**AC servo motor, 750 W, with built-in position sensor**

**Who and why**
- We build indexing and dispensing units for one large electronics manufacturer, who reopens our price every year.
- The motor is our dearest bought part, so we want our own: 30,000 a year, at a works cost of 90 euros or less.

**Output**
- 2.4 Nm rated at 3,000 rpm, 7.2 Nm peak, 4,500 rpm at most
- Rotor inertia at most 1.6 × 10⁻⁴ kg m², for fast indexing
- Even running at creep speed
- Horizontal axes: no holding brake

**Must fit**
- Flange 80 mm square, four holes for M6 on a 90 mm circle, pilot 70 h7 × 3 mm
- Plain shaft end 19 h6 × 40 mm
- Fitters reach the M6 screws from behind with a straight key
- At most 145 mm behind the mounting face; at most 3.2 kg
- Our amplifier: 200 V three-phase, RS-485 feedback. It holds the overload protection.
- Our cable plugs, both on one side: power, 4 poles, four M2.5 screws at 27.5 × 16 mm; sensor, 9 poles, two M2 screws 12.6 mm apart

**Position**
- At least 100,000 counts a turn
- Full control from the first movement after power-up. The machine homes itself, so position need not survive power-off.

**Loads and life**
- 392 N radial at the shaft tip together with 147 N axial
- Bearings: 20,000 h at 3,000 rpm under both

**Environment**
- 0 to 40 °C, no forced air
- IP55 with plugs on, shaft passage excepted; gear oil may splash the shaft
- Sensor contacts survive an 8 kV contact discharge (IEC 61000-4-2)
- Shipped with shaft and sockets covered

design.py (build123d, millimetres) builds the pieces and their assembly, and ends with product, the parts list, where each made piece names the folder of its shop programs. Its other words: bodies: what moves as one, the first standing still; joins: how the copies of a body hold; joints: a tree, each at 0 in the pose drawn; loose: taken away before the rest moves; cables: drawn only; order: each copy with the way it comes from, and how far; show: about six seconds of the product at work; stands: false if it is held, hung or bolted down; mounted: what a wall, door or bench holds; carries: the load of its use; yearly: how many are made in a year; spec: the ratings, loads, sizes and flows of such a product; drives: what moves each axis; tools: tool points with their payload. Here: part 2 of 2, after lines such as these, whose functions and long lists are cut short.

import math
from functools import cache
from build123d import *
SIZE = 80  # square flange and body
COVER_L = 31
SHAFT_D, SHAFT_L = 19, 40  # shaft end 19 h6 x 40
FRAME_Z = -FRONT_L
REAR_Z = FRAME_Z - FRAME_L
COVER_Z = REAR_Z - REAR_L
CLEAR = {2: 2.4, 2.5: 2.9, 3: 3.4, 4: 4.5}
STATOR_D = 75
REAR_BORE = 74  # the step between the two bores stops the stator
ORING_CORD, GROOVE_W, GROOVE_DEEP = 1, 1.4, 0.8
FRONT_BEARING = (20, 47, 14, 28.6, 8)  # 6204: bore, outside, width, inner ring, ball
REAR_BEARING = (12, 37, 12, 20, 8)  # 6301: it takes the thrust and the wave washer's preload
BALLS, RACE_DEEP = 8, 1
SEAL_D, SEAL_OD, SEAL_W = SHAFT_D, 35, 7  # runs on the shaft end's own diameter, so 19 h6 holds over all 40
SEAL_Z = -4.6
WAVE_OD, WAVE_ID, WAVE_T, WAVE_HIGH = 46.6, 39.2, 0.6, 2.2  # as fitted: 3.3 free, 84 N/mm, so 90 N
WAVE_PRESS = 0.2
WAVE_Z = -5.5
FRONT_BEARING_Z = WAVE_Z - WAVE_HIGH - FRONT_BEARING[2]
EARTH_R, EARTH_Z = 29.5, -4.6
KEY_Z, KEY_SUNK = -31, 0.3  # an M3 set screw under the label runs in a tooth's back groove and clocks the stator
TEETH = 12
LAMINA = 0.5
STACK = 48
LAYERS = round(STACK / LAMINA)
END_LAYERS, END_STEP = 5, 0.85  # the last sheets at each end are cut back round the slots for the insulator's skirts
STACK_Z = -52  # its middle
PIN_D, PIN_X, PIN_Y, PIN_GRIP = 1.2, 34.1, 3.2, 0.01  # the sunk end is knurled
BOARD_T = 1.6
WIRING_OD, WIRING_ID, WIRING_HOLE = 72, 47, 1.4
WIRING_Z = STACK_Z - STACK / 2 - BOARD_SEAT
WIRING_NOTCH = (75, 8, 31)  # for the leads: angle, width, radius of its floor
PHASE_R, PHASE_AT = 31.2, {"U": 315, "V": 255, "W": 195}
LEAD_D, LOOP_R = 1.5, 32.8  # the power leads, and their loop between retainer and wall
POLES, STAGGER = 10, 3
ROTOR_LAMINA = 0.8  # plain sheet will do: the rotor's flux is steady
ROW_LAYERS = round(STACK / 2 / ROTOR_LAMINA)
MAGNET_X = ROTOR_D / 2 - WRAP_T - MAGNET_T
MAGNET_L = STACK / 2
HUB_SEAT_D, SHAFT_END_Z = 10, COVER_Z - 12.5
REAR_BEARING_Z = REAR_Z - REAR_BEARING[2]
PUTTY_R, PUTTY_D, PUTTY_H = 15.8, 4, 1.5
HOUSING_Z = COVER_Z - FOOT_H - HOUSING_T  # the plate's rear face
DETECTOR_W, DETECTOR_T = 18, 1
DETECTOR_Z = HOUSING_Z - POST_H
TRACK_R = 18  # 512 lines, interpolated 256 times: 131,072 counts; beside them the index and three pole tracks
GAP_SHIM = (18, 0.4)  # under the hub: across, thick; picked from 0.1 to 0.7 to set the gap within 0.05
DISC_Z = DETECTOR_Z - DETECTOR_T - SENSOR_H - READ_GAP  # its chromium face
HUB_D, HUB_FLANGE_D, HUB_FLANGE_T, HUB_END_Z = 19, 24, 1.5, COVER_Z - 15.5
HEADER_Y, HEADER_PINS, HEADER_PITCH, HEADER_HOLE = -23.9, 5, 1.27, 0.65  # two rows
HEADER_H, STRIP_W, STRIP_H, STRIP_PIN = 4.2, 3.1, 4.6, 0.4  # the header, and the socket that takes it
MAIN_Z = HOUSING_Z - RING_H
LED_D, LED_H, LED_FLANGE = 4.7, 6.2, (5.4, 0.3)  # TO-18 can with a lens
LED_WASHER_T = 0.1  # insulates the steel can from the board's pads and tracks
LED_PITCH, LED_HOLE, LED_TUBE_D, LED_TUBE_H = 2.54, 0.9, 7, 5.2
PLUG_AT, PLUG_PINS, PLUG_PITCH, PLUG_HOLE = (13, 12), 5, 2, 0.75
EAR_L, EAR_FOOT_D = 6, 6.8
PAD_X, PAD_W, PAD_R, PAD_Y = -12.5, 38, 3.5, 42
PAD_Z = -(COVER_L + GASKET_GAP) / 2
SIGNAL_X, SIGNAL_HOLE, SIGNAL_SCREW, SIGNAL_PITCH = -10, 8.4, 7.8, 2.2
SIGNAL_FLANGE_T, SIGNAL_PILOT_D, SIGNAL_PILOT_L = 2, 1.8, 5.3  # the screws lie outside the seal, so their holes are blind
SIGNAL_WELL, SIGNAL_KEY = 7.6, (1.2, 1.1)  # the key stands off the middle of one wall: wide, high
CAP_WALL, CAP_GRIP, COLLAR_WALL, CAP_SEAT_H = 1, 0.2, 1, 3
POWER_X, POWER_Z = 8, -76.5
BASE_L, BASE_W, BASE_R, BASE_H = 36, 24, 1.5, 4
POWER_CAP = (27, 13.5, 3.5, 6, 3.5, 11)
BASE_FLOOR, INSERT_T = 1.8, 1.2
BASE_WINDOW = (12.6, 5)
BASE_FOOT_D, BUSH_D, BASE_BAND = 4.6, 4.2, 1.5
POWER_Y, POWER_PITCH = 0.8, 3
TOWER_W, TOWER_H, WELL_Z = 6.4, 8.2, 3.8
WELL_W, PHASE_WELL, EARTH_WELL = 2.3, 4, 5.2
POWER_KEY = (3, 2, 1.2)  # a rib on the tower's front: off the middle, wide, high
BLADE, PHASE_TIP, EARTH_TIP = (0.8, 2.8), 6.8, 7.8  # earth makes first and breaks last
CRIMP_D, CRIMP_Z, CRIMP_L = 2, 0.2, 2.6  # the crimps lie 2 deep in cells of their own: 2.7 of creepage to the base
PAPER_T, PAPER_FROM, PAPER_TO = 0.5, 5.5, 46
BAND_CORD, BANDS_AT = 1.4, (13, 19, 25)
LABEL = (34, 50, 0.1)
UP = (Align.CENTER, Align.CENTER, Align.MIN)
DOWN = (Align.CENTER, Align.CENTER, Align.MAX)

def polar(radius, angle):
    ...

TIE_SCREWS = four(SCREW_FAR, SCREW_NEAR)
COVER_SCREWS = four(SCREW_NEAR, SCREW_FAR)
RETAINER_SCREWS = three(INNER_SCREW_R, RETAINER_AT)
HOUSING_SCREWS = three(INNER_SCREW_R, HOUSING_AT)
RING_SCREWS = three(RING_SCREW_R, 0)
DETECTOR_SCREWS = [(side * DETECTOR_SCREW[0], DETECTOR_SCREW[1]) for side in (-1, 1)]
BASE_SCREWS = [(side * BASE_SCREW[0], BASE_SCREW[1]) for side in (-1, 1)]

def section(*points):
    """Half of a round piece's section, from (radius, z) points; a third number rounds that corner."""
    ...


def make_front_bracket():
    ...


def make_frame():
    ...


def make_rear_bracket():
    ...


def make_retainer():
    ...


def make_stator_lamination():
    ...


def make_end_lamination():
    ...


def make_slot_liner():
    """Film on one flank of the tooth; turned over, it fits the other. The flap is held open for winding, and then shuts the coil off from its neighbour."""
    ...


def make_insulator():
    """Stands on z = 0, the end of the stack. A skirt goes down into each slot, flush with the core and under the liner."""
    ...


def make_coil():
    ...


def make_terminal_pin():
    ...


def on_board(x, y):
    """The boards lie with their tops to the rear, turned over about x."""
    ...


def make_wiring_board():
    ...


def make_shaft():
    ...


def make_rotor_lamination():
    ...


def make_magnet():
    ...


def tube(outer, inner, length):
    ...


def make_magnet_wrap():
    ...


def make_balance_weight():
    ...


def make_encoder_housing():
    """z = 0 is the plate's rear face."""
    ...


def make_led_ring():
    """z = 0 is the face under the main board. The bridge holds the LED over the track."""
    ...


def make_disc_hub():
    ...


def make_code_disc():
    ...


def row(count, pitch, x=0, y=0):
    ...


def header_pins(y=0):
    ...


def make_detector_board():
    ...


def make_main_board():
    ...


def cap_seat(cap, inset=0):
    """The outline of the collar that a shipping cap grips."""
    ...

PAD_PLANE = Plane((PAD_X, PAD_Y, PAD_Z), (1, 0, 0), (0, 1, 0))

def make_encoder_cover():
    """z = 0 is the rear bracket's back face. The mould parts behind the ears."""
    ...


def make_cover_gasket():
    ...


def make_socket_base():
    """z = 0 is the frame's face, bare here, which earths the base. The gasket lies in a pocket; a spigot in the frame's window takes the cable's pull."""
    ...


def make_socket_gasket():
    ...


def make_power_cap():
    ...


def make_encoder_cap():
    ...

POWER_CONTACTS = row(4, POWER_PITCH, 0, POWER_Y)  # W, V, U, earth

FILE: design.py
def make_power_socket():
    """Keyed by a rib and by the longer well for earth. A boss lines the base's window; the crimped contacts click in through it."""
    with BuildPart() as socket:
        extrude(cap_seat(POWER_CAP, COLLAR_WALL + 0.35), amount=INSERT_T)
        with BuildSketch():
            with Locations((0, POWER_Y)):
                RectangleRounded(4 * POWER_PITCH + 0.7, TOWER_W, 0.8)
            with Locations((POWER_KEY[0], POWER_Y - TOWER_W / 2)):
                RectangleRounded(POWER_KEY[1], 2 * POWER_KEY[2], 0.4)
        extrude(amount=TOWER_H)
        with BuildSketch():
            with Locations((0, POWER_Y)):
                RectangleRounded(BASE_WINDOW[0] - 0.4, BASE_WINDOW[1] - 0.4, 0.8)
        extrude(amount=-BASE_FLOOR)
        with BuildSketch(Plane.XY.offset(WELL_Z)):
            for place, long in zip(POWER_CONTACTS, [PHASE_WELL] * 3 + [EARTH_WELL]):
                with Locations(place):
                    RectangleRounded(WELL_W, long, 0.5)
        extrude(amount=TOWER_H, mode=Mode.SUBTRACT)
        with Locations(*[(x, y, CRIMP_Z + CRIMP_L) for x, y in POWER_CONTACTS]):
            Box(CRIMP_D + 0.1, BLADE[1] + 0.2, TOWER_H, align=DOWN, mode=Mode.SUBTRACT)
            Box(*BLADE, TOWER_H, align=UP, mode=Mode.SUBTRACT)
        with Locations(*BASE_SCREWS):
            Hole(BUSH_D / 2)
    return socket.part


def blade_contact(tip):
    """Its barrel is crimped on the strands and on the insulation."""
    with BuildPart() as contact:
        with Locations((0, 0, CRIMP_Z + CRIMP_L)):
            Box(*BLADE, tip - CRIMP_Z - CRIMP_L, align=UP)
            chamfer(contact.faces().sort_by(Axis.Z)[-1].edges(), 0.25)
            Cylinder(CRIMP_D / 2, CRIMP_L, align=DOWN)
    return contact.part


def make_power_contact():
    return blade_contact(PHASE_TIP)


def make_earth_contact():
    return blade_contact(EARTH_TIP)


SIGNAL_CONTACTS = [(i * SIGNAL_PITCH, j * SIGNAL_PITCH) for i in (-1, 0, 1) for j in (-1, 0, 1)]


def make_encoder_socket():
    with BuildPart() as socket:
        with BuildSketch():
            RectangleRounded(17, 19.8, 3)
        extrude(amount=SIGNAL_FLANGE_T)
        with BuildSketch():
            RectangleRounded(10, 10, 1.5)
            with GridLocations(12.6, 0, 2, 1):
                Circle(2.1)
        extrude(amount=6.5)
        Cylinder(SIGNAL_HOLE / 2 - 0.1, 2, align=DOWN)
        revolve(section((4.9, 0), (6.2, 0), (6.2, GROOVE_DEEP), (4.9, GROOVE_DEEP)), Axis.Z, mode=Mode.SUBTRACT)
        with BuildSketch(Plane.XY.offset(6.5)):
            RectangleRounded(SIGNAL_WELL, SIGNAL_WELL, 0.8)
            with Locations((SIGNAL_PITCH / 2, SIGNAL_WELL / 2)):
                RectangleRounded(SIGNAL_KEY[0], 2 * SIGNAL_KEY[1], 0.3, mode=Mode.SUBTRACT)
            with GridLocations(12.6, 0, 2, 1):
                Circle(2 / 2)  # M2, for the cable's plug
        extrude(amount=-4, mode=Mode.SUBTRACT)
        with Locations(*SIGNAL_CONTACTS):
            Hole(0.7 / 2)
        with Locations((0, SIGNAL_SCREW), (0, -SIGNAL_SCREW)):
            Hole(CLEAR[2] / 2)
    return socket.part


def make_encoder_contact():
    with BuildPart() as pin:
        revolve(section((0, -3.5), (0.35, -3.5), (0.35, 5.65), (0.18, 6), (0, 6)), Axis.Z)
    return pin.part


def make_shaft_paper():
    r = SHAFT_D / 2 + PAPER_T
    with BuildPart() as paper:
        with Locations((0, 0, PAPER_FROM)):
            Cylinder(r, PAPER_TO - PAPER_FROM, align=UP)
        with BuildSketch(Plane.YZ):
            for way in (1, -1):
                Polygon((way * r, SHAFT_L - 1), (way * r, PAPER_TO), (way * 2, PAPER_TO), align=None)
        extrude(amount=r, both=True, mode=Mode.SUBTRACT)
        with BuildSketch(Plane.XZ):
            Polygon((-r * 0.7, PAPER_TO), (r, SHAFT_L + 1), (r, PAPER_TO), align=None)
        extrude(amount=r, both=True, mode=Mode.SUBTRACT)
        with BuildSketch(Plane.XZ):
            Polygon((r - 0.3, 29.5), (r + 4.5, 32), (r + 2.5, 37), (r - 0.3, SHAFT_L + 1), align=None)
        extrude(amount=PAPER_T / 2, both=True)
        revolve(section((0, 0), (SHAFT_D / 2, 0), (SHAFT_D / 2, SHAFT_L - 0.5), (SHAFT_D / 2 - 0.5, SHAFT_L), (0, SHAFT_L)), Axis.Z, mode=Mode.SUBTRACT)
    return paper.part


def make_label():
    with BuildPart() as label:
        with BuildSketch():
            RectangleRounded(LABEL[0], LABEL[1], 2)
        extrude(amount=LABEL[2])
    return label.part


# ---------------------------------------------------------------- standard parts


def o_ring(bore, cord):
    with BuildPart() as ring:
        Torus((bore + cord) / 2, cord / 2)
    return ring.part


def inner_ring(bearing):
    bore, _, wide, inner, ball = bearing
    with BuildPart() as ring:
        add(tube(inner, bore, wide))
        chamfer(ring.edges().filter_by(GeomType.CIRCLE).group_by(SortBy.RADIUS)[0], 0.6)
        with Locations((0, 0, wide / 2)):
            Torus((inner + ball) / 2 - RACE_DEEP, ball / 2 + 0.05, mode=Mode.SUBTRACT)
    return ring.part


def outer_ring(bearing):
    # One solid with its cage, its two seals and the balls, which run in the inner ring's race
    _, outside, wide, inner, ball = bearing
    r, land, bore = outside / 2, outside / 2 - (outside - inner) / 5.5, inner / 2 + 0.2
    with BuildPart() as ring:
        revolve(section((bore, 0.5), (land, 0.5), (land, 0), (r - 0.6, 0), (r, 0.6), (r, wide - 0.6), (r - 0.6, wide), (land, wide), (land, wide - 0.5), (bore, wide - 0.5)), Axis.Z)
        with Locations((0, 0, wide / 2)), PolarLocations((inner + ball) / 2 - RACE_DEEP, BALLS):
            Sphere(ball / 2)
    return ring.part


def make_oil_seal():
    r, h, w = SEAL_D / 2, (SEAL_OD - SEAL_D) / 2, SEAL_W
    case = [(0.93, 0), (1, 0.1), (1, 0.9), (0.93, 1), (0.76, 1), (0.72, 0.95), (0.72, 0.28)]
    lip = [(0.3, 0.28), (0.25, 0.42), (0.3, 0.56), (0.3, 0.76), (0.36, 0.8), (0.36, 0.88), (0.3, 0.95), (0.23, 0.95), (-0.01, 0.72), (0.205, 0.28), (0.22, 0)]
    with BuildPart() as seal:
        revolve(section(*[(r + a * h, b * w) for a, b in case], *[(r + a * w, b * w) for a, b in lip]), Axis.Z)
        with Locations((0, 0, 0.66 * w)):
            Torus(r + 0.34 * w, 0.07 * w)  # the garter spring
    return seal.part


def make_wave_washer():
    wave = (WAVE_HIGH + WAVE_PRESS - WAVE_T) / 2
    rims = [Edge.make_spline([(*polar(d / 2, a), wave + wave * math.cos(math.radians(3 * a))) for a in range(0, 360, 10)], periodic=True) for d in (WAVE_ID, WAVE_OD)]
    with BuildPart() as washer:
        extrude(Face.make_surface_from_curves(*rims), amount=WAVE_T, dir=(0, 0, 1))
    return washer.part


LOCK_WASHER = {3: (6.2, 3.1, 0.8), 4: (7.6, 4.1, 0.9)}  # DIN 127 B
SHIM_T = 0.5  # DIN 988
SAFETY_WASHER = (5.5, 3.2, 0.45)
PAN_HEAD = {2.2: (4.2, 1.8), 2.9: (5.5, 2.4), 3: (5.6, 2.4)}
CAP_HEAD = {2.5: (4.5, 2), 3: (5.5, 2.5), 4: (7, 3)}  # across, key


def lock_washer(d):
    outer, inner, thick = LOCK_WASHER[d]
    with BuildPart() as washer:
        add(tube(outer, inner, thick))
        with Locations(Location((outer / 2, 0, thick / 2), (30, 0, 0))):
            Box(outer, 0.25, 4 * thick, mode=Mode.SUBTRACT)
    return washer.part


def cap_screw(d, length):
    head, key = CAP_HEAD[d]
    with BuildPart() as screw:
        revolve(section((0, -length), (0.38 * d, -length), (d / 2, 0.12 * d - length), (d / 2, 0), (head / 2, 0), (head / 2, 0.9 * d), (head / 2 - 0.09 * d, d), (0, d)), Axis.Z)
        with BuildSketch(Plane.XY.offset(d)):
            RegularPolygon(key / 2, 6, major_radius=False)
        extrude(amount=-0.55 * d, mode=Mode.SUBTRACT)
    return screw.part


def pan_screw(d, length, tapping=False):
    head, high = PAN_HEAD[d]
    tip, point = (0.1 * d, 0.8 * d) if tapping else (0.38 * d, 0.12 * d)
    with BuildPart() as screw:
        revolve(section((0, -length), (tip, -length), (d / 2, point - length), (d / 2, 0), (head / 2, 0), (head / 2, high), (0, high)), Axis.Z)
        fillet(screw.edges().sort_by(Axis.Z)[-1], 0.55 * high)
        with BuildSketch(Plane.XY.offset(high)):
            Rectangle(0.5 * head, 0.12 * head)
            Rectangle(0.12 * head, 0.5 * head)
        extrude(amount=-0.6 * high, mode=Mode.SUBTRACT)
    return screw.part


def make_stator_key():
    with BuildPart() as screw:
        Cylinder(3 / 2, 3, align=DOWN)
        chamfer(screw.edges().sort_by(Axis.Z)[0], 0.36)
        with BuildSketch():
            RegularPolygon(1.5 / 2, 6, major_radius=False)
        extrude(amount=-1.2, mode=Mode.SUBTRACT)
    return screw.part


TAG_T, TAG_L, TAG_BARREL = 0.7, 9.8, (3.4, 4.8)  # from the eye's middle; the barrel across and long


def make_earth_tag():
    with BuildPart() as tag:
        with BuildSketch():
            Circle(5.5 / 2)
            Rectangle(TAG_L - 1, 2.6, align=(Align.MIN, Align.CENTER))
            Circle(3.2 / 2, mode=Mode.SUBTRACT)
        extrude(amount=TAG_T)
        with Locations(Plane.YZ * Pos(0, TAG_BARREL[0] / 2 + 0.1, TAG_L)):
            Cylinder(TAG_BARREL[0] / 2, TAG_BARREL[1], align=DOWN)
            Hole(1.7 / 2, TAG_BARREL[1])
    return tag.part


def make_led():
    with BuildPart() as led:
        Cylinder(LED_FLANGE[0] / 2, LED_FLANGE[1], align=UP)
        Cylinder(LED_D / 2, LED_H - 1.4, align=UP)
        with Locations((0, 0, LED_H)):
            Sphere(2.1, align=DOWN)
        with Locations(*row(2, LED_PITCH)):
            Cylinder(0.45 / 2, BOARD_T + 1, align=DOWN)
    return led.part


def make_led_washer():
    with BuildPart() as washer:
        Cylinder(LED_FLANGE[0] / 2, LED_WASHER_T, align=UP)
        with Locations(*row(2, LED_PITCH)):
            Hole(LED_HOLE / 2)
    return washer.part


def make_board_header():
    """Stands on the detector board."""
    with BuildPart() as header:
        with Locations((0, 0, 0.75), (0, 0, HEADER_H - 0.75)):
            Box(HEADER_PINS * HEADER_PITCH, STRIP_W, 1.5)
        with Locations(*[(x, y, -DETECTOR_T - 0.8) for x, y in header_pins()]):
            Box(STRIP_PIN, STRIP_PIN, DETECTOR_T + 0.8 + HEADER_H + 3.3, align=UP)
    return header.part


def make_board_socket():
    """Under the main board, which can so be pulled off the header."""
    with BuildPart() as socket:
        Box(HEADER_PINS * HEADER_PITCH + 0.4, STRIP_W, STRIP_H, align=UP)
        with Locations(*header_pins()):
            Box(STRIP_PIN, STRIP_PIN, BOARD_T + 0.8, align=DOWN)
            with Locations((0, 0, STRIP_H)):
                Box(STRIP_PIN, STRIP_PIN, 3.8, align=DOWN, mode=Mode.SUBTRACT)
    return socket.part


def make_harness_socket():
    """Side entry, open towards +y."""
    with BuildPart() as socket:
        with Locations((0, 2.45, 0)):
            Box(11.9, 7.6, 4.8, align=UP)
        with Locations((0, 4.25, 0.5)):
            Box(10.9, 6, 3.8, align=UP, mode=Mode.SUBTRACT)
        with Locations(*row(PLUG_PINS, PLUG_PITCH)):
            Box(0.5, 0.5, BOARD_T + 1, align=DOWN)
    return socket.part


def make_harness_plug():
    with BuildPart() as plug:
        with Locations((0, 3.75, 0.5)):
            Box(10.96, 5, 3.8, align=UP)  # over its friction bumps
        with Locations((0, 7.25, 0.2)):
            Box(11.8, 2, 4.5, align=UP)
    return plug.part


# ---------------------------------------------------------------- places

MOTOR = Plane((0, 0, SIZE / 2), (0, 0, 1), (1, 0, 0)).location
OVER = Rot(180, 0, 0)
POWER = MOTOR * Plane((POWER_X, SIZE / 2, POWER_Z), (1, 0, 0), (0, 1, 0)).location
PAD = MOTOR * Pos(0, 0, COVER_Z) * PAD_PLANE.location
SIGNAL = PAD * Pos(SIGNAL_X - PAD_X, 0, 0)
TOOTH = [MOTOR * Pos(0, 0, STACK_Z) * Rot(0, 0, k * 360 / TEETH) for k in range(TEETH)]
ROW = [MOTOR * Pos(0, 0, STACK_Z - k * MAGNET_L) * Rot(0, 0, (k - 0.5) * STAGGER) for k in range(2)]
MAIN = MOTOR * Pos(0, 0, MAIN_Z) * OVER
PLUG = MAIN * Pos(*on_board(*PLUG_AT), BOARD_T)
EARTH = MOTOR * Pos(EARTH_R, 0, REAR_Z + EARTH_Z) * Rot(0, 0, -95)


def front(z, x=0, y=0):
    return MOTOR * Pos(x, y, z)


def rear(z, x=0, y=0):
    """Turned over: the piece stands on z and points to the rear."""
    return MOTOR * Pos(x, y, z) * OVER


def copies(piece, places):
    return [place * piece for place in places]


if __name__ == "__main__":
    insulator, m3_lock, m4_lock = make_insulator(), lock_washer(3), lock_washer(4)
    lock3, lock4 = LOCK_WASHER[3][2], LOCK_WASHER[4][2]
    m3_seats = [*[rear(COVER_Z - EAR_L, *p) for p in COVER_SCREWS], *[rear(HOUSING_Z, *p) for p in HOUSING_SCREWS]]
    assembly = Compound(children=[
        front(0) * make_front_bracket(),  # Front bracket-1
        front(FRAME_Z) * make_frame(),  # Frame-1
        front(REAR_Z) * make_rear_bracket(),  # Rear bracket-1
        front(COVER_Z) * make_encoder_cover(),  # Encoder cover-1
        rear(COVER_Z) * make_cover_gasket(),  # Cover gasket-1
        *copies(make_stator_lamination(), [t * Pos(0, 0, k * LAMINA - STACK / 2) for t in TOOTH for k in range(END_LAYERS, LAYERS - END_LAYERS)]),  # Stator lamination
        *copies(make_end_lamination(), [t * Pos(0, 0, k * LAMINA - STACK / 2) for t in TOOTH for k in (*range(END_LAYERS), *range(LAYERS - END_LAYERS, LAYERS))]),  # End lamination
        front(KEY_Z, 0, KEY_SUNK - SIZE / 2) * Rot(90, 0, 0) * make_stator_key(),  # Stator key-1
        *copies(insulator, [t * turn * Pos(0, 0, STACK / 2) for t in TOOTH for turn in (OVER, Rot())]),  # Insulator
        *copies(make_slot_liner(), [t * turn for t in TOOTH for turn in (Rot(), OVER)]),  # Slot liner
        *copies(make_terminal_pin(), [t * OVER * Pos(PIN_X, y, STACK / 2) for t in TOOTH for y in (PIN_Y, -PIN_Y)]),  # Terminal pin
        *copies(make_coil(), [t * OVER for t in TOOTH]),  # Coil
        rear(WIRING_Z) * make_wiring_board(),  # Wiring board-1
        front(0) * make_shaft(),  # Shaft-1
        *copies(make_rotor_lamination(), [r * Pos(0, 0, MAGNET_L - k * ROTOR_LAMINA) * turn for r, turn in zip(ROW, (Pos(0, 0, -ROTOR_LAMINA), OVER)) for k in range(ROW_LAYERS)]),  # Rotor lamination
        *copies(make_magnet(), [r * Rot(0, 0, k * 360 / POLES) * Pos(MAGNET_X, 0, 0) for r in ROW for k in range(POLES)]),  # Magnet
        front(STACK_Z - STACK / 2) * make_magnet_wrap(),  # Magnet wrap-1
        *copies(make_balance_weight(), [front(STACK_Z + STACK / 2, PUTTY_R), rear(STACK_Z - STACK / 2, -PUTTY_R)]),  # Balance weight
        front(FRONT_BEARING_Z) * inner_ring(FRONT_BEARING),  # Front bearing inner-1
        front(FRONT_BEARING_Z) * outer_ring(FRONT_BEARING),  # Front bearing outer-1
        front(REAR_BEARING_Z) * inner_ring(REAR_BEARING),  # Rear bearing inner-1
        front(REAR_BEARING_Z) * outer_ring(REAR_BEARING),  # Rear bearing outer-1
        rear(WAVE_Z) * make_wave_washer(),  # Wave washer-1
        front(SEAL_Z) * make_oil_seal(),  # Oil seal-1
        front(FRAME_Z - GROOVE_W / 2) * o_ring(STATOR_D - 2 * ORING_CORD, ORING_CORD),  # Front O-ring-1
        front(REAR_Z + GROOVE_W / 2) * o_ring(REAR_BORE - 2 * ORING_CORD, ORING_CORD),  # Rear O-ring-1
        front(REAR_Z) * make_retainer(),  # Bearing retainer-1
        *copies(cap_screw(3, 14), [rear(COVER_Z - SAFETY_WASHER[2], *p) for p in RETAINER_SCREWS]),  # Retainer screw
        *copies(tube(*SAFETY_WASHER), [rear(COVER_Z, *p) for p in RETAINER_SCREWS]),  # Safety washer
        *copies(cap_screw(4, 100), [rear(COVER_Z - SHIM_T - lock4, *p) for p in TIE_SCREWS]),  # Tie screw
        *copies(tube(8, 4, SHIM_T), [rear(COVER_Z, *p) for p in TIE_SCREWS]),  # Washer M4
        *copies(m4_lock, [*[rear(COVER_Z - SHIM_T, *p) for p in TIE_SCREWS], rear(HUB_END_Z)]),  # Lock washer M4
        *copies(pan_screw(3, 12), [seat * Pos(0, 0, SHIM_T + lock3) for seat in m3_seats]),  # Screw M3x12
        *copies(tube(6, 3, SHIM_T), m3_seats),  # Washer M3
        *copies(m3_lock, [*[seat * Pos(0, 0, SHIM_T) for seat in m3_seats], EARTH * Pos(0, 0, TAG_T)]),  # Lock washer M3
        EARTH * make_earth_tag(),  # Earth tag-1
        EARTH * Pos(0, 0, TAG_T + lock3) * pan_screw(3, 6),  # Earth screw-1
        front(HOUSING_Z) * make_encoder_housing(),  # Encoder housing-1
        rear(DETECTOR_Z) * make_detector_board(),  # Detector board-1
        rear(DETECTOR_Z - DETECTOR_T, 0, HEADER_Y) * make_board_header(),  # Board header-1
        *copies(pan_screw(2.2, 6.5, True), [*[rear(DETECTOR_Z - DETECTOR_T, *p) for p in DETECTOR_SCREWS], *[SIGNAL * Pos(0, y, SIGNAL_FLANGE_T) for y in (SIGNAL_SCREW, -SIGNAL_SCREW)]]),  # Tapping screw
        rear(REAR_BEARING_Z) * tube(GAP_SHIM[0], HUB_SEAT_D, GAP_SHIM[1]),  # Gap shim-1
        front(DISC_Z) * make_disc_hub(),  # Disc hub-1
        rear(DISC_Z) * make_code_disc(),  # Code disc-1
        rear(HUB_END_Z - lock4) * cap_screw(4, 10),  # Hub screw-1
        front(MAIN_Z) * make_led_ring(),  # LED ring-1
        front(MAIN_Z, 0, -TRACK_R) * make_led_washer(),  # LED washer-1
        front(MAIN_Z + LED_WASHER_T, 0, -TRACK_R) * make_led(),  # LED-1
        front(MAIN_Z, 0, HEADER_Y) * make_board_socket(),  # Board socket-1
        MAIN * make_main_board(),  # Main board-1
        *copies(pan_screw(2.9, 19, True), [rear(MAIN_Z - BOARD_T, *p) for p in RING_SCREWS]),  # Board screw
        PLUG * make_harness_socket(),  # Harness socket-1
        PLUG * make_harness_plug(),  # Harness plug-1
        SIGNAL * make_encoder_socket(),  # Encoder socket-1
        *copies(make_encoder_contact(), [SIGNAL * Pos(*p) for p in SIGNAL_CONTACTS]),  # Encoder contact
        SIGNAL * Pos(0, 0, GROOVE_DEEP / 2) * o_ring(10, ORING_CORD),  # Socket O-ring-1
        PAD * make_encoder_cap(),  # Encoder cap-1
        POWER * make_socket_gasket(),  # Socket gasket-1
        POWER * make_socket_base(),  # Socket base-1
        POWER * Pos(0, 0, BASE_FLOOR) * make_power_socket(),  # Power socket-1
        *copies(make_power_contact(), [POWER * Pos(*p, BASE_FLOOR) for p in POWER_CONTACTS[:3]]),  # Power contact
        POWER * Pos(*POWER_CONTACTS[3], BASE_FLOOR) * make_earth_contact(),  # Earth contact-1
        *copies(tube(BUSH_D, CLEAR[2.5], INSERT_T), [POWER * Pos(*p, BASE_FLOOR) for p in BASE_SCREWS]),  # Socket bush
        *copies(cap_screw(2.5, 6), [POWER * Pos(*p, BASE_FLOOR + INSERT_T) for p in BASE_SCREWS]),  # Socket screw
        POWER * Pos(0, 0, BASE_H) * make_power_cap(),  # Power cap-1
        front(STACK_Z, 0, -SIZE / 2) * Rot(90, 0, 0) * make_label(),  # Rating label-1
        front(0) * make_shaft_paper(),  # Shaft paper-1
        *copies(o_ring(SHAFT_D + 2 * PAPER_T, BAND_CORD), [front(z) for z in BANDS_AT]),  # Elastic band
    ])


# ---------------------------------------------------------------- product

FRONT, BACK, OUT = [1, 0, 0], [-1, 0, 0], [0, -1, 0]
TOOTH_NUMBERS = range(1, TEETH + 1)


def spot(place, *point):
    return [round(v, 2) for v in (place * Pos(*point)).position]


def way(place, *direction):
    return [round(v, 4) for v in ((place * Pos(*direction)).position - place.position).normalized()]


def named(piece, first, last=None):
    return [f"{piece}-{k}" for k in range(first, (last or first) + 1)]


def put(names, source=None, travel=20):
    return {"put": [names] if isinstance(names, str) else names, **({"from": source, "travel": travel} if source else {})}


def wound(name):
    return {"put": [name], "in_place": "wound"}


def stack(tooth):
    """A tooth's sheets, from the rear."""
    plain = LAYERS - 2 * END_LAYERS
    ends = named("End lamination", (tooth - 1) * 2 * END_LAYERS + 1, tooth * 2 * END_LAYERS)
    return [*ends[:END_LAYERS], *named("Stator lamination", (tooth - 1) * plain + 1, tooth * plain), *ends[END_LAYERS:]]


def pair(piece, tooth):
    """A tooth's two insulators (rear, front), liners or pins."""
    return named(piece, 2 * tooth - 1, 2 * tooth)


def tooth_joins(k):
    """The strip's self-bonding coat, baked under pressure, holds the stack. Impregnating varnish holds the insulation."""
    sheets, middle = stack(k), LAYERS // 2
    return [*[[a, b, "glue"] for a, b in zip(sheets, sheets[1:])], [sheets[middle], stack(k % TEETH + 1)[middle], "weld"], [sheets[middle], "Frame-1", "glue"],
            *[[liner, sheets[middle], "glue"] for liner in pair("Slot liner", k)], *[[end, sheet, "glue"] for end, sheet in zip(pair("Insulator", k), (sheets[0], sheets[-1]))],
            *[[pin, other, how] for pin in pair("Terminal pin", k) for other, how in ((pair("Insulator", k)[0], "press"), (f"Coil-{k}", "solder"), ("Wiring board-1", "solder"))]]


def tooth_steps(k):
    sheets, liners, ends = stack(k), pair("Slot liner", k), pair("Insulator", k)
    return {"group": f"tooth {k}", "steps": [put(sheets[0]), *[put(sheet, FRONT, 2) for sheet in sheets[1:]], put(ends[0], BACK, 5), put(ends[1], FRONT, 5),
                                             put(liners[0], way(TOOTH[k - 1], 0, 1, 0), 10), put(liners[1], way(TOOTH[k - 1], 0, -1, 0), 10), put(pair("Terminal pin", k), BACK, 6), wound(f"Coil-{k}")]}


def lead(d, colour, *through):
    return {"d": d, "finish": f"{colour} plastic", "through": [["frame", spot(MOTOR, *point), way(MOTOR, *direction)] for point, direction in through]}


def power_lead(k, colour, last_angle, end):
    """From a contact's crimp, through the frame's window and the wiring board's notch, and round the rear bracket's hub.
    That loop is the slack: drawn straight, it lets the socket lift 25 and the bracket 80."""
    x, z = POWER_X + POWER_CONTACTS[k][0], POWER_Z - POWER_Y
    gathered = polar(WIRING_OD / 2 - 2, WIRING_NOTCH[0])[0] + (k - 1.5) * 1.7
    aside, level = gathered - x, REAR_Z + 0.8 - 1.8 * k
    loop = [((*polar(LOOP_R, a), level), (*polar(1, a + 90), 0)) for a in range(110, last_angle - 20, 30)]
    return lead(LEAD_D, colour, ((x, SIZE / 2 + BASE_FLOOR + CRIMP_Z, z), (0, -1, 0)), ((x, SIZE / 2 + 0.5, z), (0, -1, 0)), ((x + 0.55 * aside, 36.2, z - 1.4), (aside / 4, -1, -0.9)),
                ((gathered, math.sqrt(33.2 ** 2 - gathered ** 2), WIRING_Z - BOARD_T), (-0.1, -0.25, -1)), *loop, end)


def phase_lead(k, colour, phase):
    """It goes through the wiring board, and is soldered and clipped to 1 before the board goes on its pins."""
    return power_lead(k, colour, PHASE_AT[phase], ((*polar(PHASE_R, PHASE_AT[phase]), WIRING_Z - BOARD_T), (0, 0, 1)))


def earth_lead():
    barrel = MOTOR.inverse() * EARTH * Pos(TAG_L, 0, TAG_BARREL[0] / 2 + 0.1)
    return power_lead(3, "#9bbf30", 345, (tuple(barrel.position), way(barrel, -1, 0, 0)))


def harness_lead(k, colour, tail):
    """A loop behind the main board gives the slack to lift the cover."""
    x, y, z = row(PLUG_PINS, PLUG_PITCH, *PLUG_AT)[k][0], PLUG_AT[1] - 8.25, MAIN_Z - BOARD_T - 2.4
    across = SIGNAL_X - (x - PLUG_AT[0]) * 0.6
    return lead(0.8, colour, ((x, y, z), (0, -1, 0)), (((x + across) / 2, y - (x - across) / 2 - 2, z - 2), (-1, 0, 0)), ((across, y, z - 2.5), (0, 1, 0)), ((across, 23, z - 2.5), (0, 1, 0)),
                ((across, 31, z + 2), (0, 0.6, 1)), ((SIGNAL_X + tail[0] * SIGNAL_PITCH, PAD_Y - 3.5, COVER_Z + PAD_Z + tail[1] * SIGNAL_PITCH), (0, 1, 0)))


def made(folder, material, finish, **more):
    return {"folder": folder, "material": material, "finish": finish, **more}


def bought(name, material, finish, grams, **more):
    return {"bought": name, "material": material, "finish": finish, "grams": grams, **more}


BODY_PAINT = "#4a4f4c paint"
POWER_SOCKET = "keyed power socket 4-pole, 250 V 20 A, U V W and leading earth, 2.8 mm crimp contacts, with two brass fixing bushes"
ENCODER_SOCKET = "keyed encoder socket 9-pole, 30 V 1 A"
ROTOR_SHEETS, MAGNETS = named("Rotor lamination", 1, 2 * ROW_LAYERS), named("Magnet", 1, 2 * POLES)

product = {
    "name": "AC servo motor 750 W, 80 mm flange",
    "yearly": 30000,
    "pieces": {
        "Front bracket": made("front_bracket", "aluminium A380", "#d4d4ce aluminium"),
        "Frame": made("frame", "aluminium 6063-T6", BODY_PAINT),
        "Rear bracket": made("rear_bracket", "aluminium A380", BODY_PAINT),
        "Bearing retainer": made("retainer", "steel C45", "zinc steel"),
        "Stator lamination": made("stator_lamination", "electrical steel M400-50A", "steel"),
        "End lamination": made("end_lamination", "electrical steel M400-50A", "steel"),
        "Insulator": made("insulator", "PBT-GF30 V0", "#e8e0c4 plastic"),
        "Slot liner": made("slot_liner", "PET", "white plastic"),
        "Terminal pin": made("terminal_pin", "brass C260", "tin"),
        "Wiring board": made("wiring_board", "FR4", "green"),
        "Shaft": made("shaft", "steel C45", "bright steel"),
        "Rotor lamination": made("rotor_lamination", "steel DC01", "steel"),
        "Encoder housing": made("encoder_housing", "PBT-GF30", "black plastic"),
        "LED ring": made("led_ring", "PBT-GF30", "black plastic"),

        "Disc hub": made("disc_hub", "aluminium 6061-T6", "aluminium"),
        "Detector board": made("detector_board", "FR4", "green"),
        "Main board": made("main_board", "FR4", "green"),
        "Encoder cover": made("encoder_cover", "PBT-GF30 V0", "#24262a plastic"),
        "Cover gasket": made("cover_gasket", "rubber NBR", "black rubber"),
        "Socket base": made("socket_base", "aluminium A380", "nickel"),
        "Socket gasket": made("socket_gasket", "rubber NBR", "black rubber"),
        "Power cap": made("power_cap", "LDPE", "#0c0e14 plastic", flexible=True),
        "Encoder cap": made("encoder_cap", "LDPE", "#0c0e14 plastic", flexible=True),
        "Coil": bought("enamelled copper wire 0.63 mm, grade 2, class 155, 7.9 m: 64 turns wound on the tooth", "copper", "copper", 22.2, flexible=True),
        "Magnet": bought("NdFeB loaf magnet N48SH 24 x 11.2 x 3, nickel plated", "neodymium", "nickel", 4.8),
        "Magnet wrap": bought("resin-impregnated glass fabric tape, wound and cured", "fabric", "#d9cf9a plastic", 3.7),
        "Balance weight": bought("two-part balancing putty", "resin", "#3f6f9f plastic", 0.04),
        "Front bearing inner": {"bought": "BEARING 6204", "grams": 33},
        "Front bearing outer": {"bought": "BEARING 6204", "grams": 75},
        "Rear bearing inner": {"bought": "BEARING 6301", "grams": 16},
        "Rear bearing outer": {"bought": "BEARING 6301", "grams": 44},
        "Wave washer": bought("wave spring washer for bearing 6204, 46.6 x 39.2 x 0.6, 3.3 free, 90 N at 2.2", "spring steel", "bright steel", 2.35, flexible=True),
        "Oil seal": bought("rotary shaft seal 19 x 35 x 7, type A, nbr", "rubber", "black rubber", 10),
        "Front O-ring": {"bought": "ORING 73x1"},
        "Rear O-ring": {"bought": "ORING 72x1"},
        "Socket O-ring": {"bought": "ORING 10x1"},
        "Tie screw": {"bought": "ISO4762 M4x100", "finish": "zinc steel"},
        "Retainer screw": {"bought": "ISO4762 M3x14"},
        "Hub screw": {"bought": "ISO4762 M4x10"},
        "Screw M3x12": {"bought": "ISO7045 M3x12"},
        "Earth screw": {"bought": "ISO7045 M3x6"},
        "Socket screw": {"bought": "ISO4762 M2.5x6"},  # with threadlocker
        "Stator key": {"bought": "ISO4026 M3x3"},  # sealed with threadlocker
        "Tapping screw": {"bought": "TAPPING 2.2x6.5"},
        "Board screw": {"bought": "TAPPING 2.9x19"},
        "Washer M4": bought("shim ring 4 x 8 x 0.5, steel, DIN 988", "steel", "zinc steel", 0.15),
        "Washer M3": bought("shim ring 3 x 6 x 0.5, steel, DIN 988", "steel", "zinc steel", 0.08),
        "Lock washer M4": bought("spring lock washer M4, DIN 127 B, 4.1 x 7.6 x 0.9", "zinc steel", "zinc steel", 0.19),
        "Lock washer M3": bought("spring lock washer M3, DIN 127 B, 3.1 x 6.2 x 0.8", "zinc steel", "zinc steel", 0.12),
        "Safety washer": bought("ribbed conical safety washer M3, 3.2 x 5.5 x 0.45", "spring steel", "zinc steel", 0.05),
        "Earth tag": bought("crimp ring terminal M3, bare, 0.5-1.5 mm2", "copper", "tinned", 0.45),
        "Gap shim": bought("precision shim ring 10 x 18 x 0.4, steel", "steel", "bright steel", 0.55),
        "Code disc": bought("code disc, chromium on glass, 42 x 14 x 1, 512 lines, index, U V W tracks for ten poles and a centring circle", "glass", "clear", 3.1),
        "LED": bought("infrared LED 850 nm 20 mA for encoders, point source with collimating lens, TO-18, beam 4 mm within 1.5 degrees", "steel", "nickel", 0.3),
        "LED washer": bought("insulating washer for a TO-18 can, polyimide, 5.4 x 0.1, two holes", "polyimide film", "#c8801e plastic", 0.003),
        "Board header": bought("board-stacking pin header 2x5, 1.27 mm pitch, 4.2 mm high", "brass", "black plastic", 0.25),
        "Board socket": bought("pin socket 2x5, 1.27 mm pitch, 4.6 mm high", "PA6-GF30", "black plastic", 0.2),
        "Harness socket": bought("keyed wire-to-board header, 5-pole, 2 mm pitch, side entry", "PA6", "white plastic", 0.3),
        "Harness plug": bought("keyed crimp plug, 5-pole, 2 mm pitch, friction lock", "PA6", "white plastic", 0.2),
        "Power socket": bought(POWER_SOCKET, "PBT-GF30 V0", "black plastic", 1),
        "Power contact": bought(POWER_SOCKET, "brass", "gold", 0.14),
        "Earth contact": bought(POWER_SOCKET, "brass", "gold", 0.16),
        "Socket bush": bought(POWER_SOCKET, "brass", "brass", 0.07),
        "Encoder socket": bought(ENCODER_SOCKET, "PBT-GF30 V0", "black plastic", 1.4),
        "Encoder contact": bought(ENCODER_SOCKET, "brass", "gold", 0.03),
        "Rating label": bought("self-adhesive polyester label 50 x 34", "PET", "#c8c8c8 plastic", 0.2),
        "Shaft paper": bought("anti-rust paper", "card", "#e2bf7c paint", 1),
        "Elastic band": bought("elastic band 15 x 1.6, stretched to 20", "rubber NR", "#d4aa48 rubber", 0.1),
    },
    "bodies": {
        "frame": ["Frame-1"],
        "rotor": ["Shaft-1", *ROTOR_SHEETS, *MAGNETS, "Magnet wrap-1", *named("Balance weight", 1, 2), "Front bearing inner-1", "Rear bearing inner-1", "Gap shim-1", "Disc hub-1", "Code disc-1", "Hub screw-1", "Lock washer M4-5"],
        "wrap": ["Shaft paper-1", *named("Elastic band", 1, 3)],
    },
    "joints": [{"name": "shaft", "type": "hinge", "on": "frame", "moves": "rotor", "at": spot(MOTOR, 0, 0, 0), "axis": FRONT},
               {"name": "unwrap", "type": "slide", "on": "rotor", "moves": "wrap", "at": spot(MOTOR, 0, 0, SHAFT_L), "axis": FRONT, "range": [0, SHAFT_L], "loose": True}],
    # Direct drive. With the magnets at 90 C: 2.6 Nm at 5.2 A and 7.3 Nm at 15.6 A, less 0.1 for seal and bearings; 750 W at 3,000 rpm.
    "drives": [{"joint": "shaft", "by": ["Coil-1", "Magnet-1"], "rated": 2.4, "peak": 7.2, "speed": 4500 * 6, "brake": False}],
    "tools": [{"on": "Shaft-1", "at": spot(MOTOR, 0, 0, SHAFT_L), "payload_kg": 40}],  # the rated radial load, 392 N
    "joins": [
        *[join for k in TOOTH_NUMBERS for join in tooth_joins(k)],
        *[[sheet, "Shaft-1", "press"] for sheet in ROTOR_SHEETS],
        *[[magnet, ROTOR_SHEETS[(k // POLES) * ROW_LAYERS + ROW_LAYERS // 2], "glue"] for k, magnet in enumerate(MAGNETS)],
        *[["Magnet wrap-1", magnet, "glue"] for magnet in MAGNETS],
        ["Balance weight-1", ROTOR_SHEETS[0], "glue"], ["Balance weight-2", ROTOR_SHEETS[-1], "glue"],
        ["Front bearing inner-1", "Shaft-1", "press"], ["Rear bearing inner-1", "Shaft-1", "press"], ["Oil seal-1", "Front bracket-1", "press"], ["Code disc-1", "Disc hub-1", "glue"],
        ["Board header-1", "Detector board-1", "solder"], ["Board socket-1", "Main board-1", "solder"], ["LED-1", "Main board-1", "solder"], ["Harness socket-1", "Main board-1", "solder"],
        ["Harness plug-1", "Harness socket-1", "press"],  # held by its contacts and two friction bumps
        ["Power cap-1", "Socket base-1", "press"], ["Encoder cap-1", "Encoder cover-1", "press"], ["Rating label-1", "Frame-1", "glue"],
        *[[band, "Shaft paper-1", "tie"] for band in named("Elastic band", 1, 3)],  # stretched on, with no knot
    ],
    # Supply: the servo amplifier, a unit of its own with the breaker, the overload trip, the stop input and the dynamic brake, feeds both sockets.
    # U, V, W: 200 V three-phase, 5.2 A rated, 15.6 A peak; keyed 20 A power socket, three crimped 0.75 mm2 FEP leads (200 C), wiring board, coils in star.
    # Earth: leading contact, green and yellow lead, crimped ring and screw in the rear bracket; on through bare joint faces to frame, flange and socket base.
    # Encoder: 5 V 0.1 A, 0 V, an RS-485 pair and the shield; keyed encoder socket, harness, main board, which clamps the pair with a TVS array and feeds the LED from 5 V and the detector with 3.3 V.
    # It is incremental. Its U, V and W tracks give the pole position at standstill within 30 electrical degrees, and exactly from their first edge, 12 degrees on at most.
    "cables": [
        phase_lead(0, "black", "W"), phase_lead(1, "white", "V"), phase_lead(2, "red", "U"), earth_lead(),
        *[harness_lead(k, colour, tail) for k, (colour, tail) in enumerate((("grey", (1, -1)), ("white", (1, 0)), ("blue", (0, -1)), ("black", (-1, 0)), ("red", (-1, -1))))],
    ],
    "order": [
        *[tooth_steps(k) for k in TOOTH_NUMBERS],
        # The ring is welded in a sizing collet, takes its board and phase leads, and is varnished and baked.
        {"group": "stator", "steps": [put("@tooth 1"), *[put(f"@tooth {k}", FRONT, 66) for k in TOOTH_NUMBERS[1:]], put("Wiring board-1", BACK, 5)]},
        {"group": "rotor", "steps": [
            put("Shaft-1"), *[put(sheet, BACK, 90) for sheet in ROTOR_SHEETS],
            *[put(magnet, way(ROW[k // POLES], *polar(1, k * 360 / POLES), 0), 5) for k, magnet in enumerate(MAGNETS)], wound("Magnet wrap-1"),
            put("Balance weight-1", FRONT, 5), put("Balance weight-2", BACK, 5), put(["Front bearing inner-1", "Front bearing outer-1"], FRONT, 65)]},
        {"group": "rear end", "steps": [
            put("Rear bracket-1"), put("Rear O-ring-1", FRONT, 5), put("Earth tag-1", FRONT, 10), put("Lock washer M3-8", FRONT, 10), put("Earth screw-1", FRONT, 15),
            put(["Rear bearing inner-1", "Rear bearing outer-1"], FRONT, 15), put("Bearing retainer-1", FRONT, 6), put(named("Safety washer", 1, 3), BACK, 5), put(named("Retainer screw", 1, 3), BACK, 20)]},
        {"group": "front end", "steps": [put("Front bracket-1"), put("Front O-ring-1", BACK, 15), put("Wave washer-1", BACK, 20)]},
        {"group": "cover", "steps": [
            put("Encoder cover-1"), put("Socket O-ring-1", OUT, 6), put(["Encoder socket-1", *named("Encoder contact", 1, 9)], OUT, 10), put(named("Tapping screw", 3, 4), OUT, 12)]},
        {"group": "detector", "steps": [put("Detector board-1"), put("Board header-1", BACK, 4)]},
        {"group": "main board", "steps": [put("Main board-1"), put("LED washer-1", FRONT, 5), put(["LED-1", "Board socket-1"], FRONT, 5), put("Harness socket-1", BACK, 5)]},
        # The frame is at 180 C for the stator.
        put("Frame-1"), put("Stator key-1", [0, 1, 0], 5), put("@stator", FRONT, 80),
        # With the rear end lying beside the frame, the four leads go out through the window and click into the socket; their slack is drawn back from behind.
        put("Socket gasket-1", OUT, 5), put("Socket base-1", OUT, 5), put(["Power socket-1", *named("Power contact", 1, 3), "Earth contact-1", *named("Socket bush", 1, 2)], OUT, 10),
        put(named("Socket screw", 1, 2), OUT, 15), put("@rear end", BACK, 10),
        # A mandrel in the shaft's rear thread runs in the rear bearing, keeps the magnets off the teeth, and draws the journal home against the inner ring.
        # For service the rotor is pressed out to the front, with its front bearing.
        put("@rotor", FRONT, 110), put("@front end", FRONT, 65),
        put(named("Washer M4", 1, 4), BACK, 5), put(named("Lock washer M4", 1, 4), BACK, 5), put(named("Tie screw", 1, 4), BACK, 105), put("Oil seal-1", FRONT, 48),
        put("Encoder housing-1", BACK, 15), put(named("Washer M3", 5, 7), BACK, 8), put(named("Lock washer M3", 5, 7), BACK, 8), put(named("Screw M3x12", 5, 7), BACK, 18),
        put("@detector", BACK, 8), put(named("Tapping screw", 1, 2), BACK, 10),
        put("Gap shim-1", BACK, 22), put("Disc hub-1", BACK, 22), put("Lock washer M4-5", BACK, 5), put("Hub screw-1", BACK, 14),
        # The disc goes on the tightened hub: it is centred under a camera while the shaft turns, with its tracks set to the poles, and fixed by UV light.
        put("Code disc-1", BACK, 12), put("LED ring-1", BACK, 20), put("@main board", BACK, 10), put(named("Board screw", 1, 3), BACK, 22),
        put("Cover gasket-1", BACK, 30), put("Harness plug-1", way(PLUG, 0, 1, 0), 6), put("@cover", BACK, 30), put(named("Washer M3", 1, 4), BACK, 30), put(named("Lock washer M3", 1, 4), BACK, 30), put(named("Screw M3x12", 1, 4), BACK, 40),
        put("Rating label-1", [0, 1, 0], 5), put("Power cap-1", OUT, 8), put("Encoder cap-1", OUT, 10),
        put("Shaft paper-1", FRONT, SHAFT_L), *[wound(band) for band in named("Elastic band", 1, 3)],
    ],
    "show": [{"move": {"shaft": 90}, "seconds": 0.7}, {"move": {"shaft": 270}, "seconds": 0.9}, {"move": {"shaft": 1080}, "seconds": 2, "steady": True}, {"move": {"shaft": 0}, "seconds": 1.8},
             {"move": {"unwrap": SHAFT_L}, "seconds": 0.8}],
    "stands": False,
    "mounted": ["Front bracket-1"],
    "carries": [{"on": ["Shaft-1"], "newtons": 392}],
    "spec": {
        "size": [SHAFT_L - COVER_Z + COVER_L, None, SIZE], "grams": 2900, "volts": 200, "watts": 750, "ip": 55,  # IP55 with both plugs on, the shaft's passage excepted; 2,900 g is an upper bound, the pieces weigh about 2,520
        "mates": [["Front bracket-1", "PCD 90"]],
        "loads": [{"on": "Shaft-1", "newtons": 392, "way": [0, 0, -1], "at": spot(MOTOR, 0, 0, SHAFT_L)}, {"on": "Shaft-1", "newtons": 147, "way": BACK, "at": spot(MOTOR, 0, 0, SHAFT_L)}, {"joint": "shaft", "newton_metres": 7.2}],
    },
}
